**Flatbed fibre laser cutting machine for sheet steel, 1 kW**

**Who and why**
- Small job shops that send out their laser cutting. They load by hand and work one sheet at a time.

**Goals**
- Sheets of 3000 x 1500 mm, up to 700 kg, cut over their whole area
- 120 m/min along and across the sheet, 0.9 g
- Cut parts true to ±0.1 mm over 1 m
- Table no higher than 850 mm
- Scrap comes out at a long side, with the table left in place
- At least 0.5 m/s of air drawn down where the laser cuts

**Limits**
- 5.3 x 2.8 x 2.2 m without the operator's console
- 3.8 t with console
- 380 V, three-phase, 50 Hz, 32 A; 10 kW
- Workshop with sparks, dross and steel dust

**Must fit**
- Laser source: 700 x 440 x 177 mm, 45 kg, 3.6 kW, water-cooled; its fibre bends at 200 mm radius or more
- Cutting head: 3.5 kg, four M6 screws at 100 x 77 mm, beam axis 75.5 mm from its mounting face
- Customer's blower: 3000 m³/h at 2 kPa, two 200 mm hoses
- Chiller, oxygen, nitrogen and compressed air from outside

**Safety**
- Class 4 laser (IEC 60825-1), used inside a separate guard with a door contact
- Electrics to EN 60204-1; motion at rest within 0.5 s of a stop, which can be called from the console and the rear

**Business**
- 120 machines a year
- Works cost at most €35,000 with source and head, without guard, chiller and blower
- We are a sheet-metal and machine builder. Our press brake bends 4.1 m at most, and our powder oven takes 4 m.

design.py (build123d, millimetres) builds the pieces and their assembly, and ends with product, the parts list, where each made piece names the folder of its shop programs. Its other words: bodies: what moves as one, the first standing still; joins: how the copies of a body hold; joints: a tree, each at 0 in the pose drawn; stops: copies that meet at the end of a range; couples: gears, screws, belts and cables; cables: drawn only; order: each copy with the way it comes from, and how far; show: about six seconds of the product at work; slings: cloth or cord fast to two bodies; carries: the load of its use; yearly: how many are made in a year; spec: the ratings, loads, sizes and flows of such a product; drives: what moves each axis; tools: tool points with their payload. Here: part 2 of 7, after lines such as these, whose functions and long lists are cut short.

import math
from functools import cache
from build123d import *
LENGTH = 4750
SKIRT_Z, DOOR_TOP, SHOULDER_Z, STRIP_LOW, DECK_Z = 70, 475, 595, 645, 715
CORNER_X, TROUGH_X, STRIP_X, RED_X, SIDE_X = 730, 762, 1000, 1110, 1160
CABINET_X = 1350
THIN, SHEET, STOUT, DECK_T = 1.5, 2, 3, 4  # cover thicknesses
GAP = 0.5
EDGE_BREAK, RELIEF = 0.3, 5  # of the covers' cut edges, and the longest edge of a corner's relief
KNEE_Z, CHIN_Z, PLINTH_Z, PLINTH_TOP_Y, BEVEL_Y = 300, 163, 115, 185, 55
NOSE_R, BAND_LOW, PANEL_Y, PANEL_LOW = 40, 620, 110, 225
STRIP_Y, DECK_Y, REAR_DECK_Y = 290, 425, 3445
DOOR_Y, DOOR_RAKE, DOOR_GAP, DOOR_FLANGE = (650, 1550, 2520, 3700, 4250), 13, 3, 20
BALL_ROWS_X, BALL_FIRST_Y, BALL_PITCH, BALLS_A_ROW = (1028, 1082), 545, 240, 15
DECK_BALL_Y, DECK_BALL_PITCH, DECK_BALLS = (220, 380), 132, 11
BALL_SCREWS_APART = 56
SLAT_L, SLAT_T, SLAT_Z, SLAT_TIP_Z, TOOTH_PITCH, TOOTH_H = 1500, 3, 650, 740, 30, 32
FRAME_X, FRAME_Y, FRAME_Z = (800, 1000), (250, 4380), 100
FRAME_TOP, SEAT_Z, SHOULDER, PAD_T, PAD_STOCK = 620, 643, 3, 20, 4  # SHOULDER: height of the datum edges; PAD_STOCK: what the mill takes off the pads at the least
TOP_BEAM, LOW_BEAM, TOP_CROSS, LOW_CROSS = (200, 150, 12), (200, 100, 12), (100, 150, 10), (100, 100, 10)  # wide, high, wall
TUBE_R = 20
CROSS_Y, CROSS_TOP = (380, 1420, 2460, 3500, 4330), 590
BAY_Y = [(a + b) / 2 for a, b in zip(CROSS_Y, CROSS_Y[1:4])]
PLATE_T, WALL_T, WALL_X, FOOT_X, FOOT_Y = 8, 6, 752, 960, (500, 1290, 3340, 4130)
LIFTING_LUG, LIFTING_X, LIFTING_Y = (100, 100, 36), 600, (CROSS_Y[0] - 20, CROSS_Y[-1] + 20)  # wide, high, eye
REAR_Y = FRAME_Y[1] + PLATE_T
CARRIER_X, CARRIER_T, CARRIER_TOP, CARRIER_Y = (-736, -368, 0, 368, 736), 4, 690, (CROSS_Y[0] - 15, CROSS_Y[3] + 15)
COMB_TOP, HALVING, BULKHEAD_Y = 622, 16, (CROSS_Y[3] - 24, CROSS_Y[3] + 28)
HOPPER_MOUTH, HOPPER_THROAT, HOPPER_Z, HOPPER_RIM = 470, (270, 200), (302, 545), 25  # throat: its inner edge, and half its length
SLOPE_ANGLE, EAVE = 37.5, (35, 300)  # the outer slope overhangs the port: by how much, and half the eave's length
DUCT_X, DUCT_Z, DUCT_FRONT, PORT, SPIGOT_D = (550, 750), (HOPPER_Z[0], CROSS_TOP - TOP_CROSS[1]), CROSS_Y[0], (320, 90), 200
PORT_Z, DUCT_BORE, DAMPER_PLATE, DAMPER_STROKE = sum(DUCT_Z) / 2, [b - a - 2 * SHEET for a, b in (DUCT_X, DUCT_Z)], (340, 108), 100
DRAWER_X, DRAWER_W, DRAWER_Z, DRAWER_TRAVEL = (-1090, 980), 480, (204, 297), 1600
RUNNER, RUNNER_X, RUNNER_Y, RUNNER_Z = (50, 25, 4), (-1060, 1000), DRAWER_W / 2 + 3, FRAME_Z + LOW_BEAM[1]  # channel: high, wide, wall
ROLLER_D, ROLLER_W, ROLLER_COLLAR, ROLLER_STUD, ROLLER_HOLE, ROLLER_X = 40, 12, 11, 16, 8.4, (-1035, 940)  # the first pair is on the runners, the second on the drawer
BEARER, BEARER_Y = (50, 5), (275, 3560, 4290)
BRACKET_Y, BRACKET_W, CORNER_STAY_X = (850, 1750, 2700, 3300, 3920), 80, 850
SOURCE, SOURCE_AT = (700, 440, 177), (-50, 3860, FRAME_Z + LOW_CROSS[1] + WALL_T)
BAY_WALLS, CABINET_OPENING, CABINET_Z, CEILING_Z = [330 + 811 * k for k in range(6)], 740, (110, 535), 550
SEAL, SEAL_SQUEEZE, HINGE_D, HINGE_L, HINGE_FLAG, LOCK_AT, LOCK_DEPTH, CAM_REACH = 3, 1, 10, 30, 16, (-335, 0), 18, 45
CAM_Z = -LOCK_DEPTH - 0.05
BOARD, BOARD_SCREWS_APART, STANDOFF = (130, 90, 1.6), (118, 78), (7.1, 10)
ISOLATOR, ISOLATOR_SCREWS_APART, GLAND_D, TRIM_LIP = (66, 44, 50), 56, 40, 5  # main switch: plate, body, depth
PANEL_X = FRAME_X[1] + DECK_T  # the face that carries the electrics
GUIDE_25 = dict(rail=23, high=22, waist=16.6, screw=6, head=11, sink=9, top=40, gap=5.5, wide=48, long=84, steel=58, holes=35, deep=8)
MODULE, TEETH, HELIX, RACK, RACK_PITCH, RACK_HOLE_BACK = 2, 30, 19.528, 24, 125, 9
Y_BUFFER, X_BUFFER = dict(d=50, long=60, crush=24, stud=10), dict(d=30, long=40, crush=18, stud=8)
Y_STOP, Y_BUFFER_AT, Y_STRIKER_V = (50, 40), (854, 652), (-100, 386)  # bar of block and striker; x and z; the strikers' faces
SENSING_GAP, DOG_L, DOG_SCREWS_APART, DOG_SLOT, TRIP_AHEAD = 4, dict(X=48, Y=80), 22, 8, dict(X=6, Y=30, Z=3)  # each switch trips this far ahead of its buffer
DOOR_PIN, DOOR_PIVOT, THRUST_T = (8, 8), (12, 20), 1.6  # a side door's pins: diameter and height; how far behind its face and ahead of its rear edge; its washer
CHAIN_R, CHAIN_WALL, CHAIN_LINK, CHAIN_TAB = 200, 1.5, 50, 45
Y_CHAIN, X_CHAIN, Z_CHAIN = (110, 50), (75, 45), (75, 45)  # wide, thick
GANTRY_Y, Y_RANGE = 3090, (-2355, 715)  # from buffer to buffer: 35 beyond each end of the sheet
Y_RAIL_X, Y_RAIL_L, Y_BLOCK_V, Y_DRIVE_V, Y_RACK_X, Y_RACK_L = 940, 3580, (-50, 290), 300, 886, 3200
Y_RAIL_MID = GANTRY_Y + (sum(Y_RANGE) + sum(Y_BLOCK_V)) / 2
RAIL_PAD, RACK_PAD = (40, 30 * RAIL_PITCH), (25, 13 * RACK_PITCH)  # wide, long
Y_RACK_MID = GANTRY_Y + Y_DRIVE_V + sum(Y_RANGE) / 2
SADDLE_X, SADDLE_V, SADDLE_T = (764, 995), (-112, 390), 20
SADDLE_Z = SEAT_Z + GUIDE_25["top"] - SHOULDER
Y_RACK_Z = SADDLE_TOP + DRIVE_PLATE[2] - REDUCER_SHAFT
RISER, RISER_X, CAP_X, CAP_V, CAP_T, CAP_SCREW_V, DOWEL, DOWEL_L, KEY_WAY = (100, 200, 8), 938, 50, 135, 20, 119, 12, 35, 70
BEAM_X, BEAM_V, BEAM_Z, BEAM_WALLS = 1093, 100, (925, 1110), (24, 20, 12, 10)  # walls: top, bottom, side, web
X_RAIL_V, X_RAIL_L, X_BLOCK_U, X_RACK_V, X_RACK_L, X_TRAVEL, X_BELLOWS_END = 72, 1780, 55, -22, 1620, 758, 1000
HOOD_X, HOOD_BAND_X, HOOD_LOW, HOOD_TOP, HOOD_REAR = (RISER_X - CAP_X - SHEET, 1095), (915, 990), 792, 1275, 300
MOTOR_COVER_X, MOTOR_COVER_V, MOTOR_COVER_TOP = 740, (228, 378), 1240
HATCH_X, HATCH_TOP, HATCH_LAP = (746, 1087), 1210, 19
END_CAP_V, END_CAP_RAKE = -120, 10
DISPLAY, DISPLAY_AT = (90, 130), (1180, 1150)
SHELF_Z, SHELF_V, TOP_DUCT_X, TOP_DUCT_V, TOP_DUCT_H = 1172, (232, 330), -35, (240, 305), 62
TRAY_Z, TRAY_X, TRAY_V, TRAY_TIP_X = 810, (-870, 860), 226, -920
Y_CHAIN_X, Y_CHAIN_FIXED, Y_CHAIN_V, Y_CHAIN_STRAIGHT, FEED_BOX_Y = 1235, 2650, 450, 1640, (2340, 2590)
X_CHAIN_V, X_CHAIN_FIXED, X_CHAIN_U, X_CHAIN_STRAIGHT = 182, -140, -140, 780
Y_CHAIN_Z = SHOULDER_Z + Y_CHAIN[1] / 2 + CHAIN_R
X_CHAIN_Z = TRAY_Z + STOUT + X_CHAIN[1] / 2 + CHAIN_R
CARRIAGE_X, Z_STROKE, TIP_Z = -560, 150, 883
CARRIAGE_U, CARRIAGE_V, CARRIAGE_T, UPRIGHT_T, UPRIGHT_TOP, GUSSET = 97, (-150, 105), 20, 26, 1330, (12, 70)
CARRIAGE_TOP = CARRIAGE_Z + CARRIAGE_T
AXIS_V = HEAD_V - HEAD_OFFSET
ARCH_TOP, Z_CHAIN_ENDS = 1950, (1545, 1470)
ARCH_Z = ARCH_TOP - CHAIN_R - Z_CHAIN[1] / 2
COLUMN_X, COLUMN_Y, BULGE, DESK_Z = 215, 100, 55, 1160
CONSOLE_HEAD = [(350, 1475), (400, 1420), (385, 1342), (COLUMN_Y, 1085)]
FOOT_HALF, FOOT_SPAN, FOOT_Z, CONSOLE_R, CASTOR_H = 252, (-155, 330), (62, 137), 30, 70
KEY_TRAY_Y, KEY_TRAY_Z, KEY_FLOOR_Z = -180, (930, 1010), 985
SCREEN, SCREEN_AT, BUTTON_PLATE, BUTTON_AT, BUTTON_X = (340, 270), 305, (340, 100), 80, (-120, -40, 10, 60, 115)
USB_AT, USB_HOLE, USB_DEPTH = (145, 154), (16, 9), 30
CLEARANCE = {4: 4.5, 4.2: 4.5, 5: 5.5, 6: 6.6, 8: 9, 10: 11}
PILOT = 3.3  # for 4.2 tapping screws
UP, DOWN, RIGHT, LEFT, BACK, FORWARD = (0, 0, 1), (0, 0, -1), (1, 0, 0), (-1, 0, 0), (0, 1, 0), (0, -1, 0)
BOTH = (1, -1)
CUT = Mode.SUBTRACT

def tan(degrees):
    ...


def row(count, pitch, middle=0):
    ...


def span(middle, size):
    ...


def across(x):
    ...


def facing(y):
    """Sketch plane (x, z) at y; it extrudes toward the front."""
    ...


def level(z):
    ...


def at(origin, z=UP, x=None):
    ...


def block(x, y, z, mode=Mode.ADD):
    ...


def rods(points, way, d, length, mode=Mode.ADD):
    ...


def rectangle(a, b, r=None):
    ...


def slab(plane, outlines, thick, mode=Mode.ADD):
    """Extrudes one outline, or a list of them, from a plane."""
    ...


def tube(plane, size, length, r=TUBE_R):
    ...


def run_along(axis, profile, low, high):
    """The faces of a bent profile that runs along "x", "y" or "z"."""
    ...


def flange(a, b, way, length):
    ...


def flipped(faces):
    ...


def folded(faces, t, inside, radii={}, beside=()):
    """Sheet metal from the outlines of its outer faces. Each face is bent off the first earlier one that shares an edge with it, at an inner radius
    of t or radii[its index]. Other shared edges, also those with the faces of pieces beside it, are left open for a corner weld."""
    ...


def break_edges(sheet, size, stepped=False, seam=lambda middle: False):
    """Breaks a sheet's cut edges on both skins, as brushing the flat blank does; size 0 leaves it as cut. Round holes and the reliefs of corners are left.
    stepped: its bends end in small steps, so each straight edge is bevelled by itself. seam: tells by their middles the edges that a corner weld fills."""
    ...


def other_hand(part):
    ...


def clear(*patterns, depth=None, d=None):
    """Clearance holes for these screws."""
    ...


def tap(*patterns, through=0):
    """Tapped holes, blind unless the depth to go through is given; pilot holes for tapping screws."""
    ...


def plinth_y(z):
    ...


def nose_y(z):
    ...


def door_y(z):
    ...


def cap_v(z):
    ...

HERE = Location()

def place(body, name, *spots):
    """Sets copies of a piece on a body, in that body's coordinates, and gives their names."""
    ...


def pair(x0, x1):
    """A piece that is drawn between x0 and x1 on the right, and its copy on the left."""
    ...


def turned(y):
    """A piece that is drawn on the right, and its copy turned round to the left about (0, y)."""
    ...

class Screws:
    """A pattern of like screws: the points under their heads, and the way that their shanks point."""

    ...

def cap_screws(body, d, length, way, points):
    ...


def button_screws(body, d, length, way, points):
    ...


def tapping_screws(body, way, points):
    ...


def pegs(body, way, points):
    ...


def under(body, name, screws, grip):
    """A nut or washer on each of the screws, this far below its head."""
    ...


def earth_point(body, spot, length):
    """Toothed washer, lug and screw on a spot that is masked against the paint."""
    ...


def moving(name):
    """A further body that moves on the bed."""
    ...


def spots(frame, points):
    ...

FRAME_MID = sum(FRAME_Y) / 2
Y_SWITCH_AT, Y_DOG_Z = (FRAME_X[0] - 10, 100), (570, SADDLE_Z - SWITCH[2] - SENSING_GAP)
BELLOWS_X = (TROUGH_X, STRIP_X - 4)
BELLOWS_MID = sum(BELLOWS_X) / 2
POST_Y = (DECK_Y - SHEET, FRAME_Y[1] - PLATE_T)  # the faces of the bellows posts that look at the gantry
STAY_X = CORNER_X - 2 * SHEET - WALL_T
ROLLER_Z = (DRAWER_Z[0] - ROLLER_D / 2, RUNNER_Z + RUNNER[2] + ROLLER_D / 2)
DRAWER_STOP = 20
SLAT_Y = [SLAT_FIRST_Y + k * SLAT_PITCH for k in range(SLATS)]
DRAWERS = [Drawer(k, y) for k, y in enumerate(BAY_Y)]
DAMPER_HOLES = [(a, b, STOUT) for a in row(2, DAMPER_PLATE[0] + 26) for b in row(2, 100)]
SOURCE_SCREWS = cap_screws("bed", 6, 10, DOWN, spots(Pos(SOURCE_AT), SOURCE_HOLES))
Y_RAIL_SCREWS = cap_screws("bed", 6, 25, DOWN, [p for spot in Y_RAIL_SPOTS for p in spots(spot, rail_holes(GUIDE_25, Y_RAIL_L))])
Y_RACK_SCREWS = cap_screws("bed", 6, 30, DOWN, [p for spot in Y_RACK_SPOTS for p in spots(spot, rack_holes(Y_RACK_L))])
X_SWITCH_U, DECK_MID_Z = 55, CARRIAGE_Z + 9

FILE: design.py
# ---- Hoods
HOOD_CORES = place("gantry", "Hood core", *pair(*HOOD_BAND_X))
INNER_BANDS = place("gantry", "Inner hood band", *pair(HOOD_X[0] + SHEET, HOOD_BAND_X[0]))
OUTER_BANDS = place("gantry", "Outer hood band", *pair(HOOD_BAND_X[1], HOOD_X[1] - SHEET))
INNER_CHEEKS = place("gantry", "Right inner cheek") + place("gantry", "Left inner cheek")
OUTER_CHEEKS = place("gantry", "Outer cheek", *pair(HOOD_X[1] - SHEET, HOOD_X[1]))
HOOD_LUG_X = (1010, BEAM_X)
HOOD_LUGS = place("gantry", "Hood lug", *pair(*HOOD_LUG_X))
HOOD_SCREWS = cap_screws("gantry", 8, 16, FORWARD, [(s * sum(HOOD_LUG_X) / 2, BEAM_V + WALL_T, z) for s in BOTH for z in (970, 1060)])
CHEEK_SCREWS = [button_screws("gantry", 6, 10, (s, 0, 0), [(s * HOOD_X[0], 9 - CAP_V, BEAM_Z[0] - 1.5 * CAP_T)]) for s in BOTH]  # into the riser's cap
CABLE_WAY = (125, 360), (885, 1185)  # through the outer cheek, for the cables on the right and the bend of the X chain on the left
CHEEK_TRIMS = place("gantry", "Cheek edge trim", *[at((s * BEAM_X, sum(CABLE_WAY[0]) / 2, sum(CABLE_WAY[1]) / 2), (s, 0, 0), BACK) for s in BOTH])
HATCHES = place("gantry", "Motor hatch", *pair(*HATCH_X))
HATCH_SCREWS = tapping_screws("gantry", FORWARD, [(s * x, MOTOR_COVER_V[1] + THIN, z) for s in BOTH for x in (HATCH_X[0] + 9, HATCH_X[1] - 9) for z in (850, 1150)])
MOTOR_COVERS = place("gantry", "Right motor cover") + place("gantry", "Left motor cover")
MOTOR_LIDS = place("gantry", "Motor cover lid", *pair(MOTOR_COVER_X, BEAM_X))
END_CAPS = place("gantry", "Right end cap") + place("gantry", "Left end cap")
DISPLAY_SPOT = at((DISPLAY_AT[0], cap_v(DISPLAY_AT[1]), DISPLAY_AT[1]), (0, -1, tan(END_CAP_RAKE)), RIGHT)
HEIGHT_DISPLAY = place("gantry", "Height display", DISPLAY_SPOT)
DISPLAY_HOLES = [(0, y, 3) for y in row(2, DISPLAY[1] - 12)]
DISPLAY_SCREWS = tapping_screws("gantry", (0, math.cos(math.radians(END_CAP_RAKE)), -math.sin(math.radians(END_CAP_RAKE))), spots(DISPLAY_SPOT, DISPLAY_HOLES))
SHELF, TOP_DUCT = place("gantry", "Rear shelf"), place("gantry", "Top duct")
SHELF_SCREWS = [tapping_screws("gantry", (s, 0, 0), [(s * (MOTOR_COVER_X - SHEET), v, SHELF_Z - 20) for v in row(2, 50, sum(SHELF_V) / 2)]) for s in BOTH]

# ---- Chains and bellows. Each belongs to the body that draws it along.
Y_BEND = (Y_CHAIN_FIXED + GANTRY_Y + Y_CHAIN_V + Y_CHAIN_STRAIGHT) / 2
X_BEND = (X_CHAIN_FIXED + CARRIAGE_X + X_CHAIN_U - X_CHAIN_STRAIGHT) / 2
Y_CHAIN_COPY = place("gantry", "Y chain", at((Y_CHAIN_X, Y_BEND - GANTRY_Y, Y_CHAIN_Z), x=BACK))
X_CHAIN_COPY = place("carriage", "X chain", at((X_BEND - CARRIAGE_X, X_CHAIN_V, X_CHAIN_Z), x=LEFT))
Z_CHAIN_COPY = place("slide", "Z chain", at((0, AXIS_V + CHAIN_R, ARCH_Z), FORWARD, UP))
Y_CHAIN_TOP, X_CHAIN_TOP = Y_CHAIN_Z + CHAIN_R - Y_CHAIN[1] / 2, X_CHAIN_Z + CHAIN_R - X_CHAIN[1] / 2
MAST_V, ANCHOR_V = AXIS_V + Z_CHAIN[1] / 2, AXIS_V + 2 * CHAIN_R - Z_CHAIN[1] / 2
TAB_AT, TAB_SCREWS = 28, (-20, 20)
Y_CHAIN_SCREWS = [button_screws("bed", 5, 8, DOWN, [(Y_CHAIN_X + s, Y_CHAIN_FIXED - TAB_AT, SHOULDER_Z + CHAIN_WALL) for s in TAB_SCREWS]),
                  button_screws("gantry", 5, 12, DOWN, [(Y_CHAIN_X + s, Y_CHAIN_V - TAB_AT, Y_CHAIN_TOP + CHAIN_WALL) for s in TAB_SCREWS])]
CLINCH_NUTS = under("bed", "Clinch nut M5", Y_CHAIN_SCREWS[0], CHAIN_WALL + SHEET)
X_CHAIN_SCREWS = [button_screws("gantry", 5, 12, DOWN, [(X_CHAIN_FIXED + TAB_AT, X_CHAIN_V + s, TRAY_Z + STOUT + CHAIN_WALL) for s in TAB_SCREWS]),
                  button_screws("carriage", 5, 12, DOWN, [(X_CHAIN_U + TAB_AT, X_CHAIN_V + s, X_CHAIN_TOP + CHAIN_WALL) for s in TAB_SCREWS])]
Z_CHAIN_SCREWS = [button_screws("carriage", 5, 12, FORWARD, [(s, ANCHOR_V + CHAIN_WALL, Z_CHAIN_ENDS[0] - TAB_AT) for s in TAB_SCREWS]),
                  button_screws("slide", 5, 12, BACK, [(s, MAST_V - CHAIN_WALL, Z_CHAIN_ENDS[1] - TAB_AT) for s in TAB_SCREWS])]
CHAIN_NUTS = {screws: under(body, "Self-locking nut M5", screws, CHAIN_WALL + STOUT)
              for body, screws in zip(("gantry", "gantry", "carriage", "carriage", "slide"), Y_CHAIN_SCREWS[1:] + X_CHAIN_SCREWS + Z_CHAIN_SCREWS)}
Y_CHAIN_ARM, X_CHAIN_ARM = place("gantry", "Y chain arm"), place("carriage", "X chain arm")
X_ARM_SCREWS = cap_screws("carriage", 6, 12, FORWARD, [(u, CARRIAGE_V[1] + STOUT, DECK_MID_Z + 1) for u in (-55, -22)])
FRAME_PEG_Z = SADDLE_Z + SADDLE_T / 2
BELLOWS_Y = (DECK_Y, GANTRY_Y + SADDLE_V[0], GANTRY_Y + SADDLE_V[1], POST_Y[1])  # the faces that carry the end frames
FIXED_FRAMES = place("bed", "Y bellows frame", *[Pos(s * BELLOWS_MID, y, 0) for y in (BELLOWS_Y[0] + STOUT, BELLOWS_Y[3]) for s in BOTH])
SADDLE_FRAMES = place("gantry", "Y bellows frame", *[Pos(s * BELLOWS_MID, v, 0) for v in (SADDLE_V[0], SADDLE_V[1] + STOUT) for s in BOTH])
FRAME_PEGS = [pegs(body, (0, -way, 0), [(s * x, y, FRAME_PEG_Z) for s in BOTH for x in row(2, 120, BELLOWS_MID)])
              for body, y, way in (("bed", BELLOWS_Y[0], 1), ("gantry", SADDLE_V[0], -1), ("gantry", SADDLE_V[1], 1), ("bed", BELLOWS_Y[3], -1))]
FRONT_BELLOWS = place("gantry", "Front Y bellows", *[Pos(s * BELLOWS_MID, BELLOWS_Y[0] + STOUT - GANTRY_Y, DECK_Z - STOUT) for s in BOTH])
REAR_BELLOWS = place("gantry", "Rear Y bellows", *[Pos(s * BELLOWS_MID, SADDLE_V[1] + STOUT, DECK_Z - STOUT) for s in BOTH])
X_BELLOWS = place("carriage", "Right X bellows", at((CARRIAGE_U + STOUT, 0, CARRIAGE_TOP), x=FORWARD)) + place("carriage", "Left X bellows", at((-CARRIAGE_U - STOUT, 0, CARRIAGE_TOP), x=BACK))
X_FRAMES = place("carriage", "X bellows frame", *turned(0))
X_FRAME_PEGS = [pegs("carriage", (-s, 0, 0), [(s * CARRIAGE_U, v, DECK_MID_Z + 1) for v in row(2, 110)]) for s in BOTH]
X_ANGLES = place("gantry", "X bellows angle", *turned(0))
X_ANGLE_SCREWS = button_screws("gantry", 5, 12, DOWN, [(s * (X_BELLOWS_END + 25), v, BEAM_Z[1] + STOUT) for s in BOTH for v in row(2, 164)])

# ---- Bed covers
STRIPS = place("bed", "Right strip") + place("bed", "Left strip")
STRIP_WEBS = place("bed", "Strip web", *pair(STRIP_X, STRIP_X + DECK_T))
STRIP_ENDS = place("bed", "Strip end", *pair(STRIP_X, RED_X))
STRIP_SCREWS = [button_screws("bed", 6, 12, (-s, 0, 0), [(s * (STRIP_X + DECK_T), y, 576) for y in row(6, 760, FRAME_MID)]) for s in BOTH]
SIDE_BALL_SPOTS = [at((s * x, BALL_FIRST_Y + k * BALL_PITCH, DECK_Z), x=BACK) for s in BOTH for x in BALL_ROWS_X for k in range(BALLS_A_ROW)]
BALL_SPOTS = SIDE_BALL_SPOTS + [Pos(x, y, DECK_Z) for y in DECK_BALL_Y for x in row(DECK_BALLS, DECK_BALL_PITCH)]
BALL_UNITS = place("bed", "Ball unit", *BALL_SPOTS)
BALL_HOLES = [(s, 0, SHEET) for s in row(2, BALL_SCREWS_APART)]
BALL_SCREWS = button_screws("bed", 4, 6, DOWN, [p for spot in BALL_SPOTS for p in spots(spot, BALL_HOLES)])
FRONT_DECK, REAR_DECK, FRONT_PANEL, FRONT_SILL, REAR_PANEL = (place("bed", name) for name in ("Front deck", "Rear deck", "Front panel", "Front sill", "Rear panel"))
DECK_SCREWS = [button_screws("bed", 5, 10, DOWN, [(x, y + BEARER[0] / 2, DECK_Z) for y in ys for x in row(3, 660)]) for ys in (BEARER_Y[:1], BEARER_Y[1:])]
PANEL_SCREWS = [button_screws("bed", 5, 10, (-s, 0, 0), [(s * (CORNER_X - SHEET), PANEL_Y + 120, z) for z in (110, 190, 270, 570)]) for s in BOTH]
CORNERS = place("bed", "Right corner") + place("bed", "Left corner")
CHEEKS = place("bed", "Corner cheek", *[Pos(x, 0, 0) for x in (CORNER_X, RED_X - SHEET, -CORNER_X - SHEET, -RED_X)])
FRONT_SIDE, REAR_SIDE, DOOR_HEAD, LEFT_PLINTH = (place("bed", name) for name in ("Front side frame", "Rear side frame", "Door head", "Left plinth"))
SIDE_SCREWS = button_screws("bed", 6, 8, UP, [(32 - SIDE_X, y, DOOR_TOP) for y in BRACKET_Y])
DOOR_NAMES = ("Front side door", "Second side door", "Third side door", "Rear side door")
DOORS = [place(moving(name.lower()), name)[0] for name in DOOR_NAMES]
PIVOTS = [(DOOR_PIVOT[0] - SIDE_X, y - DOOR_GAP - DOOR_PIVOT[1]) for y in DOOR_Y[1:]]  # each door swings on two hidden pins
SILL_Z = SKIRT_Z - THRUST_T
LOWER_PINS, UPPER_PINS = (Screws("bed", "Door pin", 5, 6, way, [(*p, z) for p in PIVOTS]) for way, z in ((DOWN, SILL_Z), (UP, DOOR_TOP)))
LOWER_WASHERS, UPPER_WASHERS = (under("bed", "Washer M8", pins, -THRUST_T) for pins in (LOWER_PINS, UPPER_PINS))
PIVOT_NUTS = under("bed", "Clinch nut M5", UPPER_PINS, SHEET)
CATCH_SPOTS, DOOR_CATCH_HOLES = [at((THIN - SIDE_X, y + 80, DOOR_TOP), DOWN, RIGHT) for y in DOOR_Y[:-1]], [(36, y, 3) for y in row(2, 36)]
CATCHES = place("bed", "Door catch", *CATCH_SPOTS)
CATCH_SCREWS = tapping_screws("bed", UP, [p for spot in CATCH_SPOTS for p in spots(spot, DOOR_CATCH_HOLES)])
BOX_Y = (REAR_Y + SHEET, LENGTH - SHEET - THIN)
BOX_SHELLS = place("bed", "Rear box shell", *turned(sum(BOX_Y) / 2))
BOX_WALLS = place("bed", "Rear box wall", *pair(TROUGH_X, TROUGH_X + SHEET))
OTHER_SIDE = lambda y: Pos(0, 2 * y, 0) * Rot(0, 0, 180)
BOX_FRONTS = place("bed", "Rear box front", HERE, OTHER_SIDE(REAR_Y + SHEET / 2))
BOX_RINGS = place("bed", "Rear box ring", HERE, OTHER_SIDE(BOX_Y[1] + SHEET / 2))
BOX_PANELS = place("bed", "Rear box panel", HERE, OTHER_SIDE(LENGTH - THIN / 2))
BOX_SCREWS = cap_screws("bed", 8, 12, FORWARD, [(s * x, BOX_Y[0], z) for s in BOTH for x in row(2, 100, sum(FRAME_X) / 2) for z in (150, 545)])
BOX_PANEL_SCREWS = tapping_screws("bed", FORWARD, [(s * x, LENGTH, z) for s in BOTH for x in (TROUGH_X + 40, SIDE_X - 40) for z in (110, 560)])
REAR_FACE = FRAME_Y[1] + SHEET
REAR_PANEL_SCREWS = button_screws("bed", 6, 12, FORWARD, [(s * 680, REAR_FACE, z) for s in BOTH for z in (150, 515)])
REAR_DOOR, REAR_DOOR_X, REAR_DOOR_Z = (480, 400), 270, 400
REAR_DOORS = place("bed", "Rear door", *[Pos(s * REAR_DOOR_X, 0, 0) for s in BOTH])
REAR_DOOR_SCREWS = tapping_screws("bed", FORWARD, [(s * REAR_DOOR_X + x, REAR_FACE + THIN, z) for s in BOTH for x in row(2, REAR_DOOR[0] - 30) for z in (225, 420)])
SPIGOT_SPOTS = [at((s * sum(DUCT_X) / 2, REAR_FACE, PORT_Z), BACK, LEFT) for s in BOTH]
SPIGOTS = place("bed", "Extraction spigot", *SPIGOT_SPOTS)
SPIGOT_HOLES = [[(a, b, SHEET) for a in row(2, 184)] for b in (-90, 100)]  # the upper two go into the frame
SPIGOT_SCREWS = [tapping_screws("bed", FORWARD, [p for spot in SPIGOT_SPOTS for p in spots(spot, SPIGOT_HOLES[0])]),
                 button_screws("bed", 6, 12, FORWARD, [p for spot in SPIGOT_SPOTS for p in spots(spot, SPIGOT_HOLES[1])])]
WATER_SPOT = at((sum(DUCT_X) / 2, REAR_FACE, 232), BACK, LEFT)
WATER_INLET, WATER_HOLES, WATER_FITTINGS = place("bed", "Water inlet", WATER_SPOT), [(a, 0, STOUT) for a in row(2, 96)], row(2, 40)
WATER_SCREWS = tapping_screws("bed", FORWARD, spots(WATER_SPOT, WATER_HOLES))
REAR_STOP_SPOT = at((-450, REAR_FACE, 645), BACK, LEFT)
REAR_STOP, REAR_STOP_NUT = place("bed", "Stop button", REAR_STOP_SPOT), place("bed", "Button nut", REAR_STOP_SPOT * Pos(0, 0, -SHEET - 6))

# ---- The gas gear stands in the right rear box, which is open below, away from oil and switchgear
EAR, GAS_PANEL_SIZE, GAS_PANEL_T = 9, ((790, 1140), (190, 510)), 5
GAS_PANEL, GAS_PANEL_Y = place("bed", "Gas panel"), BOX_Y[0] + GAS_PANEL_T
GAS_GEAR = {"Gas filter regulator": (70, 170, 80, (860, 400)), "Gas valve block": (150, 90, 70, (1010, 400)), "Hose inlet": (150, 40, 50, (1010, 260))}  # wide, high, deep, x and z
GAS_SPOTS = {name: at((size[3][0], GAS_PANEL_Y, size[3][1]), BACK, LEFT) for name, size in GAS_GEAR.items()}
GAS_COPIES = [place("bed", name, spot)[0] for name, spot in GAS_SPOTS.items()]
GAS_SCREWS = cap_screws("bed", 4, 6, FORWARD, [p for name, spot in GAS_SPOTS.items() for p in spots(spot, [(0, b, SHEET) for b in row(2, GAS_GEAR[name][1] + 2 * EAR)])])
HOSE_HOLE, AIR_HOLE_D = (1065, REAR_Y, 600), 48
HOSE_GROMMET = place("bed", "Hose grommet", at(HOSE_HOLE, BACK))

# ---- Cabinet and what it holds
CABINET_BACK, CABINET_FRONT, CABINET_TOP, CABINET_END, FEED_BOX, WEDGE, RIGHT_PLINTH = (
    place("bed", name) for name in ("Cabinet back", "Cabinet front", "Cabinet top", "Cabinet end", "Feed box", "Wedge", "Right plinth"))
# The first bay holds the oil pump and the air valves. The other four are the sealed electrical cabinet; all hoses pass above its ceiling.
RIBS = place("bed", "Cabinet rib", *[Pos(0, y, 0) for y in BAY_WALLS[:1] + BAY_WALLS[2:-1]]) + place("bed", "Cabinet partition", Pos(0, BAY_WALLS[1], 0))
CEILINGS = place("bed", "Cabinet ceiling", *[Pos(0, BAY_WALLS[k], 0) for k in (1, 3, 4)]) + place("bed", "Feed ceiling", Pos(0, BAY_WALLS[2], 0))
CABINET_BAYS = [(a + b) / 2 for a, b in zip(BAY_WALLS, BAY_WALLS[1:])]
CABINET_SCREWS = cap_screws("bed", 8, 16, LEFT, [(PANEL_X, y, z) for y in row(4, 1100, FRAME_MID) for z in (150, 520)])
CABINET_DOOR = (CABINET_OPENING + 40, CABINET_Z[1] - CABINET_Z[0] + 40)
DOOR_SPOTS = [at((CABINET_X, y, sum(CABINET_Z) / 2), RIGHT, BACK) for y in CABINET_BAYS]
HANDLE_AT, HINGE_AT = (-270, 0, SEAL + THIN), [(CABINET_DOOR[0] / 2 + HINGE_FLAG, y, HINGE_D / 2) for y in row(2, 320)]


class CabinetDoor:
    """A door on two lift-off hinges, with its seal, the filter behind its slots and a quarter-turn lock."""

    def __init__(self, k, spot):
        self.body, self.cam_body, self.spot = moving(f"cabinet door {k + 1}"), moving(f"lock {k + 1}"), spot
        self.sheet, self.seal, self.filter = (place(self.body, name, spot) for name in ("Cabinet door", "Door seal", "Door filter"))
        self.pull = place(self.body, "Door pull", spot * Pos(HANDLE_AT))
        hinges = [spot * Pos(p) for p in HINGE_AT]
        self.pins, self.sockets = place("bed", "Hinge pin half", *hinges), place(self.body, "Hinge socket half", *hinges)
        self.lock_spot = spot * Pos(*LOCK_AT, SEAL + THIN)
        self.lock = place(self.body, "Door lock", self.lock_spot) + place(self.cam_body, "Door lock spindle", self.lock_spot)
        self.cam = place(self.cam_body, "Door lock cam", self.lock_spot)
        self.cam_screw = button_screws(self.cam_body, 5, 12, RIGHT, spots(self.lock_spot, [(0, 0, CAM_Z - STOUT)]))
        self.nut = place(self.body, "Button nut", self.lock_spot * Pos(0, 0, -THIN - 6))


CABINET_DOORS = [CabinetDoor(k, spot) for k, spot in enumerate(DOOR_SPOTS)]
PANEL_Z = 335
ELECTRICS = {  # wide, high, deep, and where along the panel
    "Air valve bank": (130, 80, 60, [700]), "Oil pump": (130, 190, 130, [950]), "Drive breaker row": (198, 90, 75, [1280]),
    "Y servo drive": (80, 180, 180, [1590, 1685]), "X servo drive": (80, 180, 180, [1780]), "Z servo drive": (50, 170, 150, [1865]),
    "Motion board": (220, 130, 32, [2120]), "Height controller": (100, 150, 45, [2320]), "Terminal row": (180, 60, 50, [2630]),
    "Power supply": (50, 160, 110, [2880, 2950]), "Safety relay": (45, 100, 115, [3080]), "Contactor": (56, 90, 100, [3200]),
    "Mains filter": (70, 190, 85, [3445]), "Breaker row": (180, 90, 75, [3715])}
ELECTRIC_COPIES = {name: place("bed", name, *[at((PANEL_X, y, PANEL_Z), RIGHT, BACK) for y in size[3]]) for name, size in ELECTRICS.items()}
ELECTRIC_SCREWS = cap_screws("bed", 4, 6, LEFT, [(PANEL_X + SHEET, y, PANEL_Z + s * (size[1] / 2 + EAR)) for size in ELECTRICS.values() for y in size[3] for s in BOTH])
BOARD_SPOT = at((FRAME_X[1] + STANDOFF[1], 1465, PANEL_Z), RIGHT, BACK)
BOARD_HOLES = [(a, b, BOARD[2]) for a in row(2, BOARD_SCREWS_APART[0]) for b in row(2, BOARD_SCREWS_APART[1])]
VALVE_BOARD, STANDOFFS = place("bed", "Valve board", BOARD_SPOT), place("bed", "Standoff", *[BOARD_SPOT * Pos(a, b, -STANDOFF[1]) for a, b, _ in BOARD_HOLES])
BOARD_SCREWS = button_screws("bed", 4, 8, LEFT, spots(BOARD_SPOT, BOARD_HOLES))
EARTH_SPOT = at((PANEL_X, ELECTRICS["Terminal row"][3][0], 165), RIGHT, UP)
BED_EARTH = earth_point("bed", EARTH_SPOT, 16)  # through the cabinet's back into the frame
AIR_HOLE, CONSOLE_HOLE = (FRAME_X[1], 530, PANEL_Z), (1290, 1300, SKIRT_Z)
SOURCE_WAY, FEED_WAY = ((3835, 4035), (235, 297)), (span(Y_CHAIN_X, Y_CHAIN[0] + 6), (FEED_BOX_Y[0] + 10, FEED_BOX_Y[1]))
CEILING_WAY, PARTITION_WAY, FOOT_WAY = (span(Y_CHAIN_X, Y_CHAIN[0] + 10), (2398, 2490)), (span(1200, 60), span(440, 40)), (span(0, 120), (205, 265))
WAY_R, middle_of = 10, lambda way: [sum(side) / 2 for side in way]
SOURCE_ENTRY_SPOT, CEILING_ENTRY_SPOT = at((FRAME_X[1], *middle_of(SOURCE_WAY)), RIGHT, BACK), Pos(*middle_of(CEILING_WAY), CEILING_Z - SHEET)
PARTITION_ENTRY_SPOT = at((middle_of(PARTITION_WAY)[0], BAY_WALLS[1], middle_of(PARTITION_WAY)[1]), BACK, LEFT)
CEILING_ENTRY, PARTITION_ENTRY = place("bed", "Ceiling cable entry", CEILING_ENTRY_SPOT), place("bed", "Partition cable entry", PARTITION_ENTRY_SPOT)
BACK_TRIMS = (place("bed", "Source cable entry", SOURCE_ENTRY_SPOT) + place("bed", "Grommet", at(AIR_HOLE, RIGHT, BACK))
              + place("bed", "Hand hole plug", *[at((FRAME_X[1], y, middle_of(FOOT_WAY)[1]), RIGHT, BACK) for y in FOOT_Y]))
FEED_TRIM = place("bed", "Feed edge trim", Pos(*middle_of(FEED_WAY), SHOULDER_Z - SHEET))
GLAND, GLAND_NUT = place("bed", "Cable gland", Pos(CONSOLE_HOLE)), place("bed", "Gland nut", Pos(CONSOLE_HOLE) * Pos(0, 0, SHEET))
END_Y = BAY_WALLS[-1] + SHEET
ISOLATOR_SPOT = at((1262, END_Y, 470), BACK, RIGHT)
MAIN_SWITCH = place("bed", "Main switch", ISOLATOR_SPOT)
ISOLATOR_HOLES = [(a, b, STOUT) for a in row(2, ISOLATOR_SCREWS_APART) for b in row(2, ISOLATOR_SCREWS_APART)]
ISOLATOR_SCREWS = tapping_screws("bed", FORWARD, spots(ISOLATOR_SPOT, ISOLATOR_HOLES))
FAN_SPOT = at((1262, END_Y - SHEET, 325), FORWARD, RIGHT)
FAN = place("bed", "Cabinet fan", FAN_SPOT)
FAN_HOLES = [(a, b, 0) for a in row(2, 105) for b in row(2, 105)]
FAN_FILTER, FAN_FILTER_T = place("bed", "Fan filter", FAN_SPOT * at((0, 0, -SHEET), DOWN, RIGHT)), 10
FAN_SCREWS = button_screws("bed", 4, 20, FORWARD, [p + Vector(0, SHEET + FAN_FILTER_T, 0) for p in spots(FAN_SPOT, FAN_HOLES)])
INLET_SPOT = at((1262, END_Y, 175), BACK, RIGHT)
INLET_PLATE = place("bed", "Service inlet", INLET_SPOT)
INLET_HOLES = [(a, b, STOUT) for a in row(2, 110) for b in row(2, 110)]
INLET_SCREWS = tapping_screws("bed", FORWARD, spots(INLET_SPOT, INLET_HOLES))

# ---- Console
FOOT_MID = sum(FOOT_SPAN) / 2
CONSOLE_FLOOR, CONSOLE_FOOT, COLUMN_FRONT, COLUMN_BACK, DESK, KEY_TRAY, KEY_FLOOR = (
    place("console", name) for name in ("Console floor", "Console foot", "Column front", "Column back", "Console desk", "Keyboard tray", "Keyboard shelf"))
SKIRTS = place("console", "Console skirt", *turned(FOOT_MID))
COLUMN_SIDES = place("console", "Column side", *pair(COLUMN_X - SHEET, COLUMN_X))
GUARDS = place("console", "Right column guard") + place("console", "Left column guard")
CASTOR_POINTS = [(x, y, CASTOR_H) for x in row(2, 2 * FOOT_HALF - 110) for y in row(2, FOOT_SPAN[1] - FOOT_SPAN[0] - 110, FOOT_MID)]
CASTORS = place("console", "Castor", *[Pos(p) * Rot(0, 0, 90) for p in CASTOR_POINTS])
SLOPE = Plane((0, 0, DESK_Z), x_dir=RIGHT, z_dir=(0, DESK_Z - CONSOLE_HEAD[0][1], CONSOLE_HEAD[0][0]))
ON_DESK = lambda x, y, z=0: Location(SLOPE) * Pos(x, y, z)
MONITOR, PLATE = place("console", "Monitor", ON_DESK(0, SCREEN_AT)), place("console", "Button plate", ON_DESK(0, BUTTON_AT, -2 * SHEET))
MONITOR_HOLES = [(x, y, 3) for x in row(2, SCREEN[0] - 14) for y in row(2, SCREEN[1] - 14)]
DESK_SCREWS = button_screws("console", 4, 8, -SLOPE.z_dir, spots(ON_DESK(0, SCREEN_AT), MONITOR_HOLES))
DESK_NUTS = place("console", "Clinch nut M4", *[ON_DESK(x, y + SCREEN_AT, -SHEET) * Rot(180, 0, 0) for x, y, _ in MONITOR_HOLES])
USB_SPOTS = [ON_DESK(x, USB_AT[1]) for x in row(2, 30, USB_AT[0])]
USB_SOCKETS = place("console", "USB socket", *USB_SPOTS)
COLUMN_WAY = span(0, 120), (FOOT_Z[1] + 30, FOOT_Z[1] + 80)  # for cables
COLUMN_TRIM = place("console", "Column edge trim", at((0, COLUMN_Y, sum(COLUMN_WAY[1]) / 2), FORWARD, RIGHT))
CONSOLE_EARTH_SPOT = at((232, 260, FOOT_Z[1]), x=BACK)
CONSOLE_EARTH = earth_point("console", CONSOLE_EARTH_SPOT, 8)
BUTTON_SPOTS = [ON_DESK(x, BUTTON_AT, -SHEET) for x in BUTTON_X]
BUTTONS = place("console", "Stop button", BUTTON_SPOTS[0]) + place("console", "Push button", *BUTTON_SPOTS[1:4]) + place("console", "Key switch", BUTTON_SPOTS[4])
BUTTON_NUTS = place("console", "Button nut", *[spot * Pos(0, 0, -SHEET - 6) for spot in BUTTON_SPOTS])
KEYBOARD, MOUSE = place("console", "Keyboard", Pos(-50, -117, KEY_FLOOR_Z + SHEET)), place("console", "Mouse", Pos(160, -105, KEY_FLOOR_Z + SHEET))
COMPUTER_AT = (0, 215, FOOT_Z[1])
COMPUTER = place("console", "Computer", Pos(COMPUTER_AT))
COMPUTER_HOLES = [(x, y, SHEET) for x in row(2, 404) for y in row(2, 130)]
COMPUTER_SCREWS = cap_screws("console", 5, 8, DOWN, spots(Pos(COMPUTER_AT), COMPUTER_HOLES))


# ======== Bed weldment

def side_beam(size, z):
    tube(Plane((sum(FRAME_X) / 2, FRAME_Y[0], z), x_dir=RIGHT, z_dir=BACK), size, FRAME_Y[1] - FRAME_Y[0])


def cross_member(size, z):
    tube(Plane((-FRAME_X[0], 0, z), x_dir=BACK, z_dir=RIGHT), size, 2 * FRAME_X[0])


def rear_panel_holes():
    rods([(p.X, 0, p.Z) for p in REAR_PANEL_SCREWS.points], BACK, REAR_PANEL_SCREWS.d, TOP_CROSS[0], CUT)


def make_top_beam():
    with BuildPart() as beam:
        side_beam(TOP_BEAM, FRAME_TOP - TOP_BEAM[1] / 2)
        tap(STRIP_SCREWS[0], CABINET_SCREWS, through=30)
    return beam.part

def make_low_beam():
    with BuildPart() as beam:
        side_beam(LOW_BEAM, FRAME_Z + LOW_BEAM[1] / 2)
        tap(CABINET_SCREWS, BED_EARTH[2], through=30)
        rods([(FOOT_X, y, FRAME_Z) for y in FOOT_Y], UP, 22, LOW_BEAM[1], CUT)  # the feet are set and locked from above
    return beam.part


def make_post():
    with BuildPart() as post:
        tube(Plane.XY, LOW_BEAM, FRAME_TOP - TOP_BEAM[1] - FRAME_Z - LOW_BEAM[1])
    return post.part


def make_low_cross_member():
    with BuildPart() as member:
        cross_member(LOW_CROSS, FRAME_Z + LOW_CROSS[1] / 2)
    return member.part


def make_top_cross_member():
    with BuildPart() as member:
        cross_member(TOP_CROSS, CROSS_TOP - TOP_CROSS[1] / 2)
    return member.part


def make_low_rear_member():
    with BuildPart() as member:
        add(make_low_cross_member())
        rear_panel_holes()
    return member.part


def make_top_rear_member():
    with BuildPart() as member:
        add(make_top_cross_member())
        rear_panel_holes()
        rods([(p.X, 0, p.Z) for p in SPIGOT_SCREWS[1].points], BACK, SPIGOT_SCREWS[1].d, TOP_CROSS[0], CUT)
    return member.part


def end_plate(y):
    slab(facing(y), rectangle(FRAME_X, (FRAME_Z, FRAME_TOP), TUBE_R), PLATE_T)


def make_front_end_plate():
    with BuildPart() as plate:
        end_plate(FRAME_Y[0])
        rods([(sum(FRAME_X) / 2, FRAME_Y[0], z) for z in (150, 545)], FORWARD, 14, PLATE_T, CUT)  # vents of the beams
    return plate.part


def make_rear_end_plate():
    with BuildPart() as plate:
        end_plate(REAR_Y)
        tap(BOX_SCREWS, through=20)
    return plate.part


def make_foot_plate():
    with BuildPart() as plate:
        slab(Plane.XY, rectangle((-130, 30), span(0, 120), 12), PAD_T)
        rods([(0, 0, 0)], UP, 20, PAD_T, CUT)  # M20
    return plate.part


def make_lifting_lug():  # reached with the decks off
    wide, high, eye = LIFTING_LUG
    with BuildPart() as lug:
        slab(facing(PAD_T / 2), [(-wide / 2, 0), (wide / 2, 0), (wide / 2, high, 40), (-wide / 2, high, 40)], PAD_T)
        rods([(0, PAD_T / 2, high - wide / 2)], FORWARD, eye, PAD_T, CUT)
    return lug.part


# Seats and datum edges of all pads are milled in one set-up on the welded, stress-relieved frame. Each pad is in two lengths that the long table takes
RAIL_EDGE, RACK_EDGE = Y_RAIL_X - GUIDE_25["rail"] / 2, Y_RACK_X + RACK - MODULE


def make_rail_pad():
    (inner, outer), ends = span(Y_RAIL_X, RAIL_PAD[0]), span(0, RAIL_PAD[1])
    with BuildPart() as pad:
        block((inner, outer), ends, (FRAME_TOP, SEAT_Z))
        block((inner, RAIL_EDGE), ends, (SEAT_Z, SEAT_Z + SHOULDER))
        with Locations((0, -Y_RAIL_MID - RAIL_PAD[1] / 2, 0)):
            tap(Y_RAIL_SCREWS)
    return pad.part


def make_rack_pad():
    inner, ends = Y_RACK_X + 3, span(0, RACK_PAD[1])
    with BuildPart() as pad:
        block((inner, inner + RACK_PAD[0]), ends, (FRAME_TOP, Y_RACK_Z))
        block((RACK_EDGE, inner + RACK_PAD[0]), ends, (Y_RACK_Z, Y_RACK_Z + SHOULDER + 1))
        with Locations((0, -Y_RACK_MID - RACK_PAD[1] / 2, 0)):
            tap(Y_RACK_SCREWS)
    return pad.part


def make_y_buffer_block():
    wide, long = Y_STOP
    with BuildPart() as stop:
        block(span(0, wide), (-long, 0), (0, SADDLE_Z - 2 - FRAME_TOP))
        rods([(0, 0, Y_BUFFER_AT[1] - FRAME_TOP)], FORWARD, Y_BUFFER["stud"], long, CUT)
    return stop.part


def make_y_trip_dog():
    with BuildPart() as dog:
        block(span(0, 2 * (FRAME_X[0] - Y_SWITCH_AT[0])), span(0, DOG_L["Y"]), Y_DOG_Z)
    return dog.part


def make_bellows_post():
    with BuildPart() as post:
        slab(Plane.XZ, rectangle(span(0, 190), (FRAME_TOP, DECK_Z - 8), 4), PLATE_T)
        rods([(x, 0, FRAME_PEG_Z) for x in row(2, 120)], FORWARD, 5, PLATE_T, CUT)
    return post.part


def make_table_wall():
    front = CROSS_Y[0] - 45
    with BuildPart() as wall:
        slab(across(WALL_X), [(front, CROSS_TOP), (FRAME_Y[1], CROSS_TOP), (FRAME_Y[1], DECK_Z - DECK_T), (REAR_DECK_Y + 10, DECK_Z - DECK_T),
                              (REAR_DECK_Y + 10, CARRIER_TOP), (REAR_DECK_Y - 4, CARRIER_TOP), (REAR_DECK_Y - 4, DECK_Z - 18), (DECK_Y + 2, DECK_Z - 18),
                              (DECK_Y + 2, CARRIER_TOP - 20), (front, CARRIER_TOP - 20)], WALL_T)
    return wall.part


def make_front_stay():
    front, rear = PANEL_Y + 8, CROSS_Y[0] - TOP_CROSS[0] / 2
    with BuildPart() as stay:
        slab(across(STAY_X), [(front, SKIRT_Z + 15), (rear, SKIRT_Z + 15), (rear, DECK_Z - DECK_T), (front + 55, DECK_Z - DECK_T), (front, BAND_LOW + 20)], WALL_T)
        tap(PANEL_SCREWS[0], through=20)
    return stay.part


def make_middle_stay():  # backs the front panel
    with BuildPart() as stay:
        slab(across(-WALL_T / 2), rectangle((PANEL_Y + SHEET + 1, CROSS_Y[0] - TOP_CROSS[0] / 2), (SKIRT_Z + 15, CROSS_TOP + 10)), WALL_T)
    return stay.part


def make_corner_stay():  # backs a plinth and the top of a red corner
    low, knee, top, plate, rear = PLINTH_Z + 10, STRIP_LOW + 5, DECK_Z - SHEET - 1, FRAME_Y[0] - PLATE_T, DECK_Y - 25
    behind = lambda z: plinth_y(z) + SHEET + 1
    with BuildPart() as stay:
        slab(across(CORNER_STAY_X), [(behind(low), low), (plate, low), (plate, FRAME_TOP), (rear, FRAME_TOP), (rear, top), (behind(knee), top), (behind(knee), knee)], WALL_T)
    return stay.part


def bearer(half):
    leg, t = BEARER
    slab(across(-half), [(0, 0), (leg, 0), (leg, t), (t, t), (t, leg), (0, leg)], 2 * half)
    rods([(p.X, leg / 2, 0) for p in DECK_SCREWS[0].points], UP, 5, t, CUT)


def make_front_bearer():
    with BuildPart() as angle:
        bearer(STAY_X)
    return angle.part


def make_rear_bearer():
    with BuildPart() as angle:
        bearer(WALL_X)
    return angle.part


def make_cover_bracket():
    with BuildPart() as bracket:
        add(folded(run_along("y", [(14 - SIDE_X, DOOR_TOP + SHEET), (-FRAME_X[1], DOOR_TOP + SHEET), (-FRAME_X[1], 550)], *span(0, BRACKET_W)), WALL_T, UP, {1: 8}))
        rods([(SIDE_SCREWS.points[0].X, 0, DOOR_TOP)], UP, 6, 10, CUT)
    return bracket.part


def make_door_sill(edge=EDGE_BREAK):
    with BuildPart() as sill:
        add(folded(run_along("y", [(3 - SIDE_X, SILL_Z - DECK_T), (-FRAME_X[1], SILL_Z - DECK_T), (-FRAME_X[1], 165)], door_y(SKIRT_Z) + 10, DOOR_Y[-1] - 5), DECK_T, UP))
        tap(LOWER_PINS, through=10)
        break_edges(sill, edge)
    return sill.part


def make_source_shelf():
    with BuildPart() as shelf:
        slab(level(SOURCE_AT[2] - WALL_T), rectangle(span(SOURCE_AT[0], 800), (CROSS_Y[3] - 10, CROSS_Y[4] + 10), 10), WALL_T)
        tap(SOURCE_SCREWS, through=10)
    return shelf.part


def duct_trough(front, rear):
    (inner, outer), low, top = DUCT_X, DUCT_Z[0], DUCT_Z[1] - SHEET
    add(folded(run_along("y", [(inner, top), (inner, low), (outer, low), (outer, top)], front, rear), SHEET, RIGHT))


def make_duct_section():
    with BuildPart() as duct:
        duct_trough(*span(0, CROSS_Y[1] - CROSS_Y[0]))
        slab(across(DUCT_X[0]), rectangle(span(0, PORT[0]), span(PORT_Z, PORT[1]), 8), SHEET, CUT)
        slab(across(DUCT_X[1] - SHEET), rectangle(span(0, DAMPER_PLATE[0] + 4), span(PORT_Z, DAMPER_PLATE[1] + 4), 8), SHEET, CUT)  # the damper's way in, and the clean-out
        rods([(DUCT_X[1], a, PORT_Z + b) for a, b, _ in DAMPER_HOLES], LEFT, PILOT, SHEET, CUT)
    return duct.part


def make_duct_tail():
    with BuildPart() as duct:
        duct_trough(CROSS_Y[3], FRAME_Y[1])
    return duct.part


def make_duct_lid():
    with BuildPart() as lid:
        add(folded(run_along("x", [(FRAME_Y[1], DUCT_Z[1]), (DUCT_FRONT - 2 * SHEET, DUCT_Z[1]), (DUCT_FRONT - 2 * SHEET, DUCT_Z[0])], *DUCT_X), SHEET, DOWN))
    return lid.part


SLOPE_WAY = Vector(1, 0, tan(SLOPE_ANGLE)).normalized()
SLOPE_ROOT = Vector(DUCT_X[0], 0, DUCT_Z[1] + STOUT / SLOPE_WAY.X + 0.02)  # the upper face of a hopper's outer slope, over the duct's corner


def make_inner_hopper_half():  # the inner side and both ends; the duct and the outer slope close the hopper
    (inner, half), (low, top), outer, knee = HOPPER_THROAT, HOPPER_Z, DUCT_X[0] - 0.03, SLOPE_ROOT.Z + 0.03
    end_y = lambda z: half + (HOPPER_MOUTH - half) * (z - low) / (top - low)
    corner = outer + (top - knee) / tan(SLOPE_ANGLE)
    side = [(0.03, HOPPER_MOUTH, top), (0.03, -HOPPER_MOUTH, top), (inner, -half, low), (inner, half, low)]
    ends = [[(x, s * end_y(z), z) for x, z in ((0.03, top), (inner, low), (outer, low), (outer, knee), (corner, top))] for s in BOTH]
    rims = [flange((20, s * HOPPER_MOUTH, top), (corner - 20, s * HOPPER_MOUTH, top), UP, HOPPER_RIM) for s in BOTH]
    with BuildPart() as hopper:
        add(folded([side, *ends, *rims], STOUT, UP))
    return hopper.part


def make_outer_hopper_half():  # its eave throws the dross past the port
    top, eave, half = (WALL_X - SHEET - DUCT_X[0]) / SLOPE_WAY.X, -EAVE[0] / SLOPE_WAY.X, HOPPER_MOUTH - 4
    side = [(top, half), (0, half), (0, EAVE[1]), (eave, EAVE[1], 10)]
    with BuildPart() as slope:
        slab(Plane(SLOPE_ROOT, x_dir=SLOPE_WAY, z_dir=Vector(BACK).cross(SLOPE_WAY)), side + [(a, -b, *r) for a, b, *r in reversed(side)], STOUT)
    return slope.part


def make_hopper_floor():  # roofs the drawer between its partitions, so that the blower draws from the table
    inner, half = HOPPER_THROAT
    with BuildPart() as floor:
        slab(level(HOPPER_Z[0] - SHEET), rectangle(span(0, 2 * DUCT_X[0] + 50), span(0, DRAWER_W + 20), 10), SHEET)
        slab(level(HOPPER_Z[0] - SHEET), [rectangle(sorted((s * (inner + 1), s * DUCT_X[0])), span(0, 2 * half - 2), 3) for s in BOTH], SHEET, CUT)
        rods([(s * (inner + 2), t * (half - 2), HOPPER_Z[0]) for s in BOTH for t in BOTH], DOWN, 9, SHEET, CUT)  # room for the hoppers' bends
    return floor.part


def make_lower_bulkhead():  # with the upper one, it shuts the source's bay off from the table
    with BuildPart() as bulkhead:
        slab(facing(BULKHEAD_Y[0]), rectangle(span(0, 2 * FRAME_X[0]), (FRAME_Z + LOW_CROSS[1], DUCT_Z[1])), SHEET)
        slab(facing(BULKHEAD_Y[0]), [rectangle(span(s * sum(DUCT_X) / 2, DUCT_X[1] - DUCT_X[0] + 2), (DUCT_Z[0] - 1, DUCT_Z[1] + 10), 3) for s in BOTH], SHEET, CUT)
    return bulkhead.part


def make_upper_bulkhead():
    with BuildPart() as bulkhead:
        slab(facing(BULKHEAD_Y[1]), rectangle(span(0, 2 * WALL_X), (CROSS_TOP, DECK_Z - DECK_T - GAP)), SHEET)
    return bulkhead.part


def make_carrier_comb():
    with BuildPart() as comb:
        slab(facing(WALL_T / 2), rectangle(span(0, 2 * WALL_X - 2), (CROSS_TOP, COMB_TOP)), WALL_T)
        slab(facing(WALL_T / 2), [rectangle(span(x, CARRIER_T + 1), (COMB_TOP - HALVING, COMB_TOP)) for x in CARRIER_X], WALL_T, CUT)
    return comb.part


def make_slat_carrier():  # a wearing part like the slats; it drops into the combs
    with BuildPart() as carrier:
        slab(across(-CARRIER_T / 2), rectangle(CARRIER_Y, (CROSS_TOP, CARRIER_TOP)), CARRIER_T)
        slab(across(-CARRIER_T / 2), [rectangle(span(y, SLAT_T + 1), (SLAT_Z, CARRIER_TOP)) for y in SLAT_Y], CARRIER_T, CUT)
        slab(across(-CARRIER_T / 2), [rectangle(span(y, WALL_T + 3), (CROSS_TOP, COMB_TOP - HALVING + 1)) for y in CROSS_Y[:4]], CARRIER_T, CUT)
    return carrier.part


def make_cross_shield():  # a wearing ridge that lies loose on a cross member, and takes the beam and the dross
    ridge = CROSS_TOP - TUBE_R + (TOP_CROSS[0] / 2 - TUBE_R) + (TUBE_R + STOUT) * math.sqrt(2)
    reach = TOP_CROSS[0] / 2 + SHEET
    with BuildPart() as shield:
        add(folded(run_along("x", [(-reach, ridge - reach), (0, ridge), (reach, ridge - reach)], *span(0, CARRIER_X[1] - CARRIER_X[0] - CARRIER_T - 4)), STOUT, DOWN))
    return shield.part


def make_slat():  # a wearing part, left in its mill scale
    tip, root = SLAT_TIP_Z - SLAT_Z, SLAT_TIP_Z - SLAT_Z - TOOTH_H
    tips = row(SLAT_L // TOOTH_PITCH - 1, TOOTH_PITCH, TOOTH_PITCH / 4)  # off centre, so that slats turned round stagger their teeth
    teeth = [p for x in tips for p in ((x - 13, root), (x - 1, tip), (x + 1, tip), (x + 13, root))]
    with BuildPart() as slat:
        slab(facing(SLAT_T / 2), [(SLAT_L / 2, root), (SLAT_L / 2, 0), (-SLAT_L / 2, 0), (-SLAT_L / 2, root), *teeth], SLAT_T)
    return slat.part


def make_scrap_drawer():
    (low, top), floor = DRAWER_Z, [(x, y, DRAWER_Z[0]) for x, y in rectangle(DRAWER_X, span(0, DRAWER_W))]
    with BuildPart() as drawer:
        add(folded([floor] + [flange(p, q, UP, top - low) for p, q in zip(floor, floor[1:] + floor[:1])], SHEET, UP))
        slab(across(DRAWER_X[0]), rectangle(span(0, 120), (top - 48, top - 18), 12), DRAWER_X[1] - DRAWER_X[0], CUT)  # a hand hole in each end
        rods([(ROLLER_X[1], -DRAWER_W / 2, ROLLER_Z[1])], BACK, ROLLER_HOLE, DRAWER_W, CUT)
    return drawer.part


def make_drawer_partition():
    half, low = DRAWER_W / 2 - SHEET, DRAWER_Z[0] + SHEET
    with BuildPart() as partition:
        slab(across(-SHEET / 2), [(-half, DRAWER_Z[1]), (-half, low, 3), (half, low, 3), (half, DRAWER_Z[1])], SHEET)
    return partition.part


def make_drawer_runner():
    high, wide, wall = RUNNER
    stop = DRAWERS[0].stop_screws.points[0]
    with BuildPart() as runner:
        block(RUNNER_X, span(0, high), (0, wide))
        block(RUNNER_X, span(0, high - 2 * wall), (wall, wide), CUT)
        rods([(stop.X, -high / 2, BAY_Y[0] + RUNNER_Y + wide - stop.Y)], BACK, CLEARANCE[8], high, CUT)
    return runner.part


def make_roller_lug():
    low = ROLLER_Z[0] - 16
    with BuildPart() as lug:
        slab(facing(WALL_T / 2), [(-20, RUNNER_Z), (-20, low, 8), (20, low, 8), (20, RUNNER_Z)], WALL_T)
        rods([(0, WALL_T / 2, ROLLER_Z[0])], FORWARD, ROLLER_HOLE, WALL_T, CUT)
    return lug.part


def make_drawer_stop():
    with BuildPart() as stop:
        block(span(0, DRAWER_STOP), span(0, DRAWER_STOP), (0, RUNNER[0] - 2 * RUNNER[2] - 1))
    return stop.part


# ======== Bed covers

def make_right_strip(edge=EDGE_BREAK):
    with BuildPart() as strip:
        add(folded(run_along("y", [(STRIP_X, DECK_Z), (RED_X, DECK_Z), (RED_X, STRIP_LOW + GAP)], STRIP_Y + 1, REAR_Y - SHEET), DECK_T, DOWN))
        rods([p for p in BALL_SCREWS.points if p.X > STRIP_X], DOWN, BALL_SCREWS.d, 10, CUT)
        break_edges(strip, edge)
    return strip.part


def make_left_strip(edge=EDGE_BREAK):
    return other_hand(make_right_strip(edge))


def make_strip_web():  # stitch-welded under the strip
    with BuildPart() as web:
        slab(across(STRIP_X), rectangle((STRIP_Y + 1, REAR_Y - SHEET), (560, DECK_Z - DECK_T)), DECK_T)
        clear(STRIP_SCREWS[0])
    return web.part


def make_strip_end(edge=EDGE_BREAK):
    with BuildPart() as end:
        slab(facing(REAR_Y), [(STRIP_X, STRIP_LOW + GAP), (RED_X, STRIP_LOW + GAP), (RED_X, DECK_Z, 2 * DECK_T), (STRIP_X, DECK_Z)], SHEET)
        break_edges(end, edge)
    return end.part


def make_right_corner(edge=EDGE_BREAK):
    a, b, nose, notch = CORNER_X + SHEET, RED_X - SHEET, nose_y(DECK_Z), STRIP_X - 1
    top = [(x, y, DECK_Z) for x, y in ((a, nose), (b, nose), (b, STRIP_Y), (notch, STRIP_Y), (notch, DECK_Y), (a, DECK_Y))]
    lip = flange((TROUGH_X, DECK_Y, DECK_Z), (BELLOWS_X[1], DECK_Y, DECK_Z), DOWN, 38)
    chin = Vector(plinth_y(CHIN_Z) - 1, CHIN_Z) * 0.95 + Vector(0, KNEE_Z) * 0.05
    with BuildPart() as corner:
        add(folded([top, *run_along("x", [(nose, DECK_Z), (0, KNEE_Z), (chin.X, chin.Y)], a, b), lip], SHEET, DOWN, {1: NOSE_R - SHEET, 2: 6}))
        clear(FRAME_PEGS[0])
        break_edges(corner, edge, stepped=True)
    return corner.part


def make_left_corner(edge=EDGE_BREAK):
    return other_hand(make_right_corner(edge))


def make_corner_cheek(edge=EDGE_BREAK):
    low = STRIP_LOW + GAP
    with BuildPart() as cheek:
        slab(Plane.YZ, [(STRIP_Y, low), (STRIP_Y, DECK_Z), (nose_y(DECK_Z), DECK_Z, NOSE_R), (0, KNEE_Z, 6 + SHEET), (plinth_y(CHIN_Z) - 1, CHIN_Z), (plinth_y(low) - 1, low)], SHEET)
        break_edges(cheek, edge)
    return cheek.part


def bevel_faces(inner, outer, rear):
    """The bevels along the front and the top of a white side."""
    foot, knee = (outer, plinth_y(SKIRT_Z) + BEVEL_Y, SKIRT_Z), (outer, plinth_y(SHOULDER_Z) + BEVEL_Y, SHOULDER_Z)
    peak = (inner, PLINTH_TOP_Y, STRIP_LOW)
    return [foot, knee, peak, (inner, plinth_y(PLINTH_Z), PLINTH_Z)], [knee, (outer, rear, SHOULDER_Z), (inner, rear, STRIP_LOW), peak]


def plinth_faces(inner, outer):
    chin, under = plinth_y(PLINTH_Z), plinth_y(SKIRT_Z) + BEVEL_Y
    slope = [(CORNER_X, PLINTH_TOP_Y, STRIP_LOW), (inner, PLINTH_TOP_Y, STRIP_LOW), (inner, chin, PLINTH_Z), (CORNER_X, chin, PLINTH_Z)]
    toe = [(CORNER_X, chin, PLINTH_Z), (inner, chin, PLINTH_Z), (outer, under, SKIRT_Z), (CORNER_X, under, SKIRT_Z)]
    cheek = [(CORNER_X, y, z) for y, z in ((PLINTH_TOP_Y, STRIP_LOW), (chin, PLINTH_Z), (under, SKIRT_Z), (PLINTH_TOP_Y + 35, SKIRT_Z), (PLINTH_TOP_Y + 35, STRIP_LOW))]
    return slope, toe, cheek


def make_left_plinth(edge=EDGE_BREAK):
    with BuildPart() as plinth:
        add(folded(flipped(plinth_faces(RED_X, SIDE_X)), SHEET, BACK, beside=flipped(bevel_faces(RED_X, SIDE_X, REAR_Y))[:1]))
        break_edges(plinth, edge)
    return plinth.part


def make_rear_side_frame(edge=EDGE_BREAK):  # butt-welded to the front one and ground flush, since the whole is too long for the brake
    seam, rear = DOOR_Y[0], REAR_Y - 1
    face = [(SIDE_X, y, z) for y, z in ((seam, SHOULDER_Z), (rear, SHOULDER_Z), (rear, SKIRT_Z), (DOOR_Y[-1], SKIRT_Z), (DOOR_Y[-1], DOOR_TOP), (seam, DOOR_TOP))]
    with BuildPart() as frame:
        add(folded(flipped([face, *run_along("y", [(SIDE_X, SHOULDER_Z), (RED_X, STRIP_LOW)], seam, rear)]), SHEET, RIGHT))
        break_edges(frame, edge)
    return frame.part
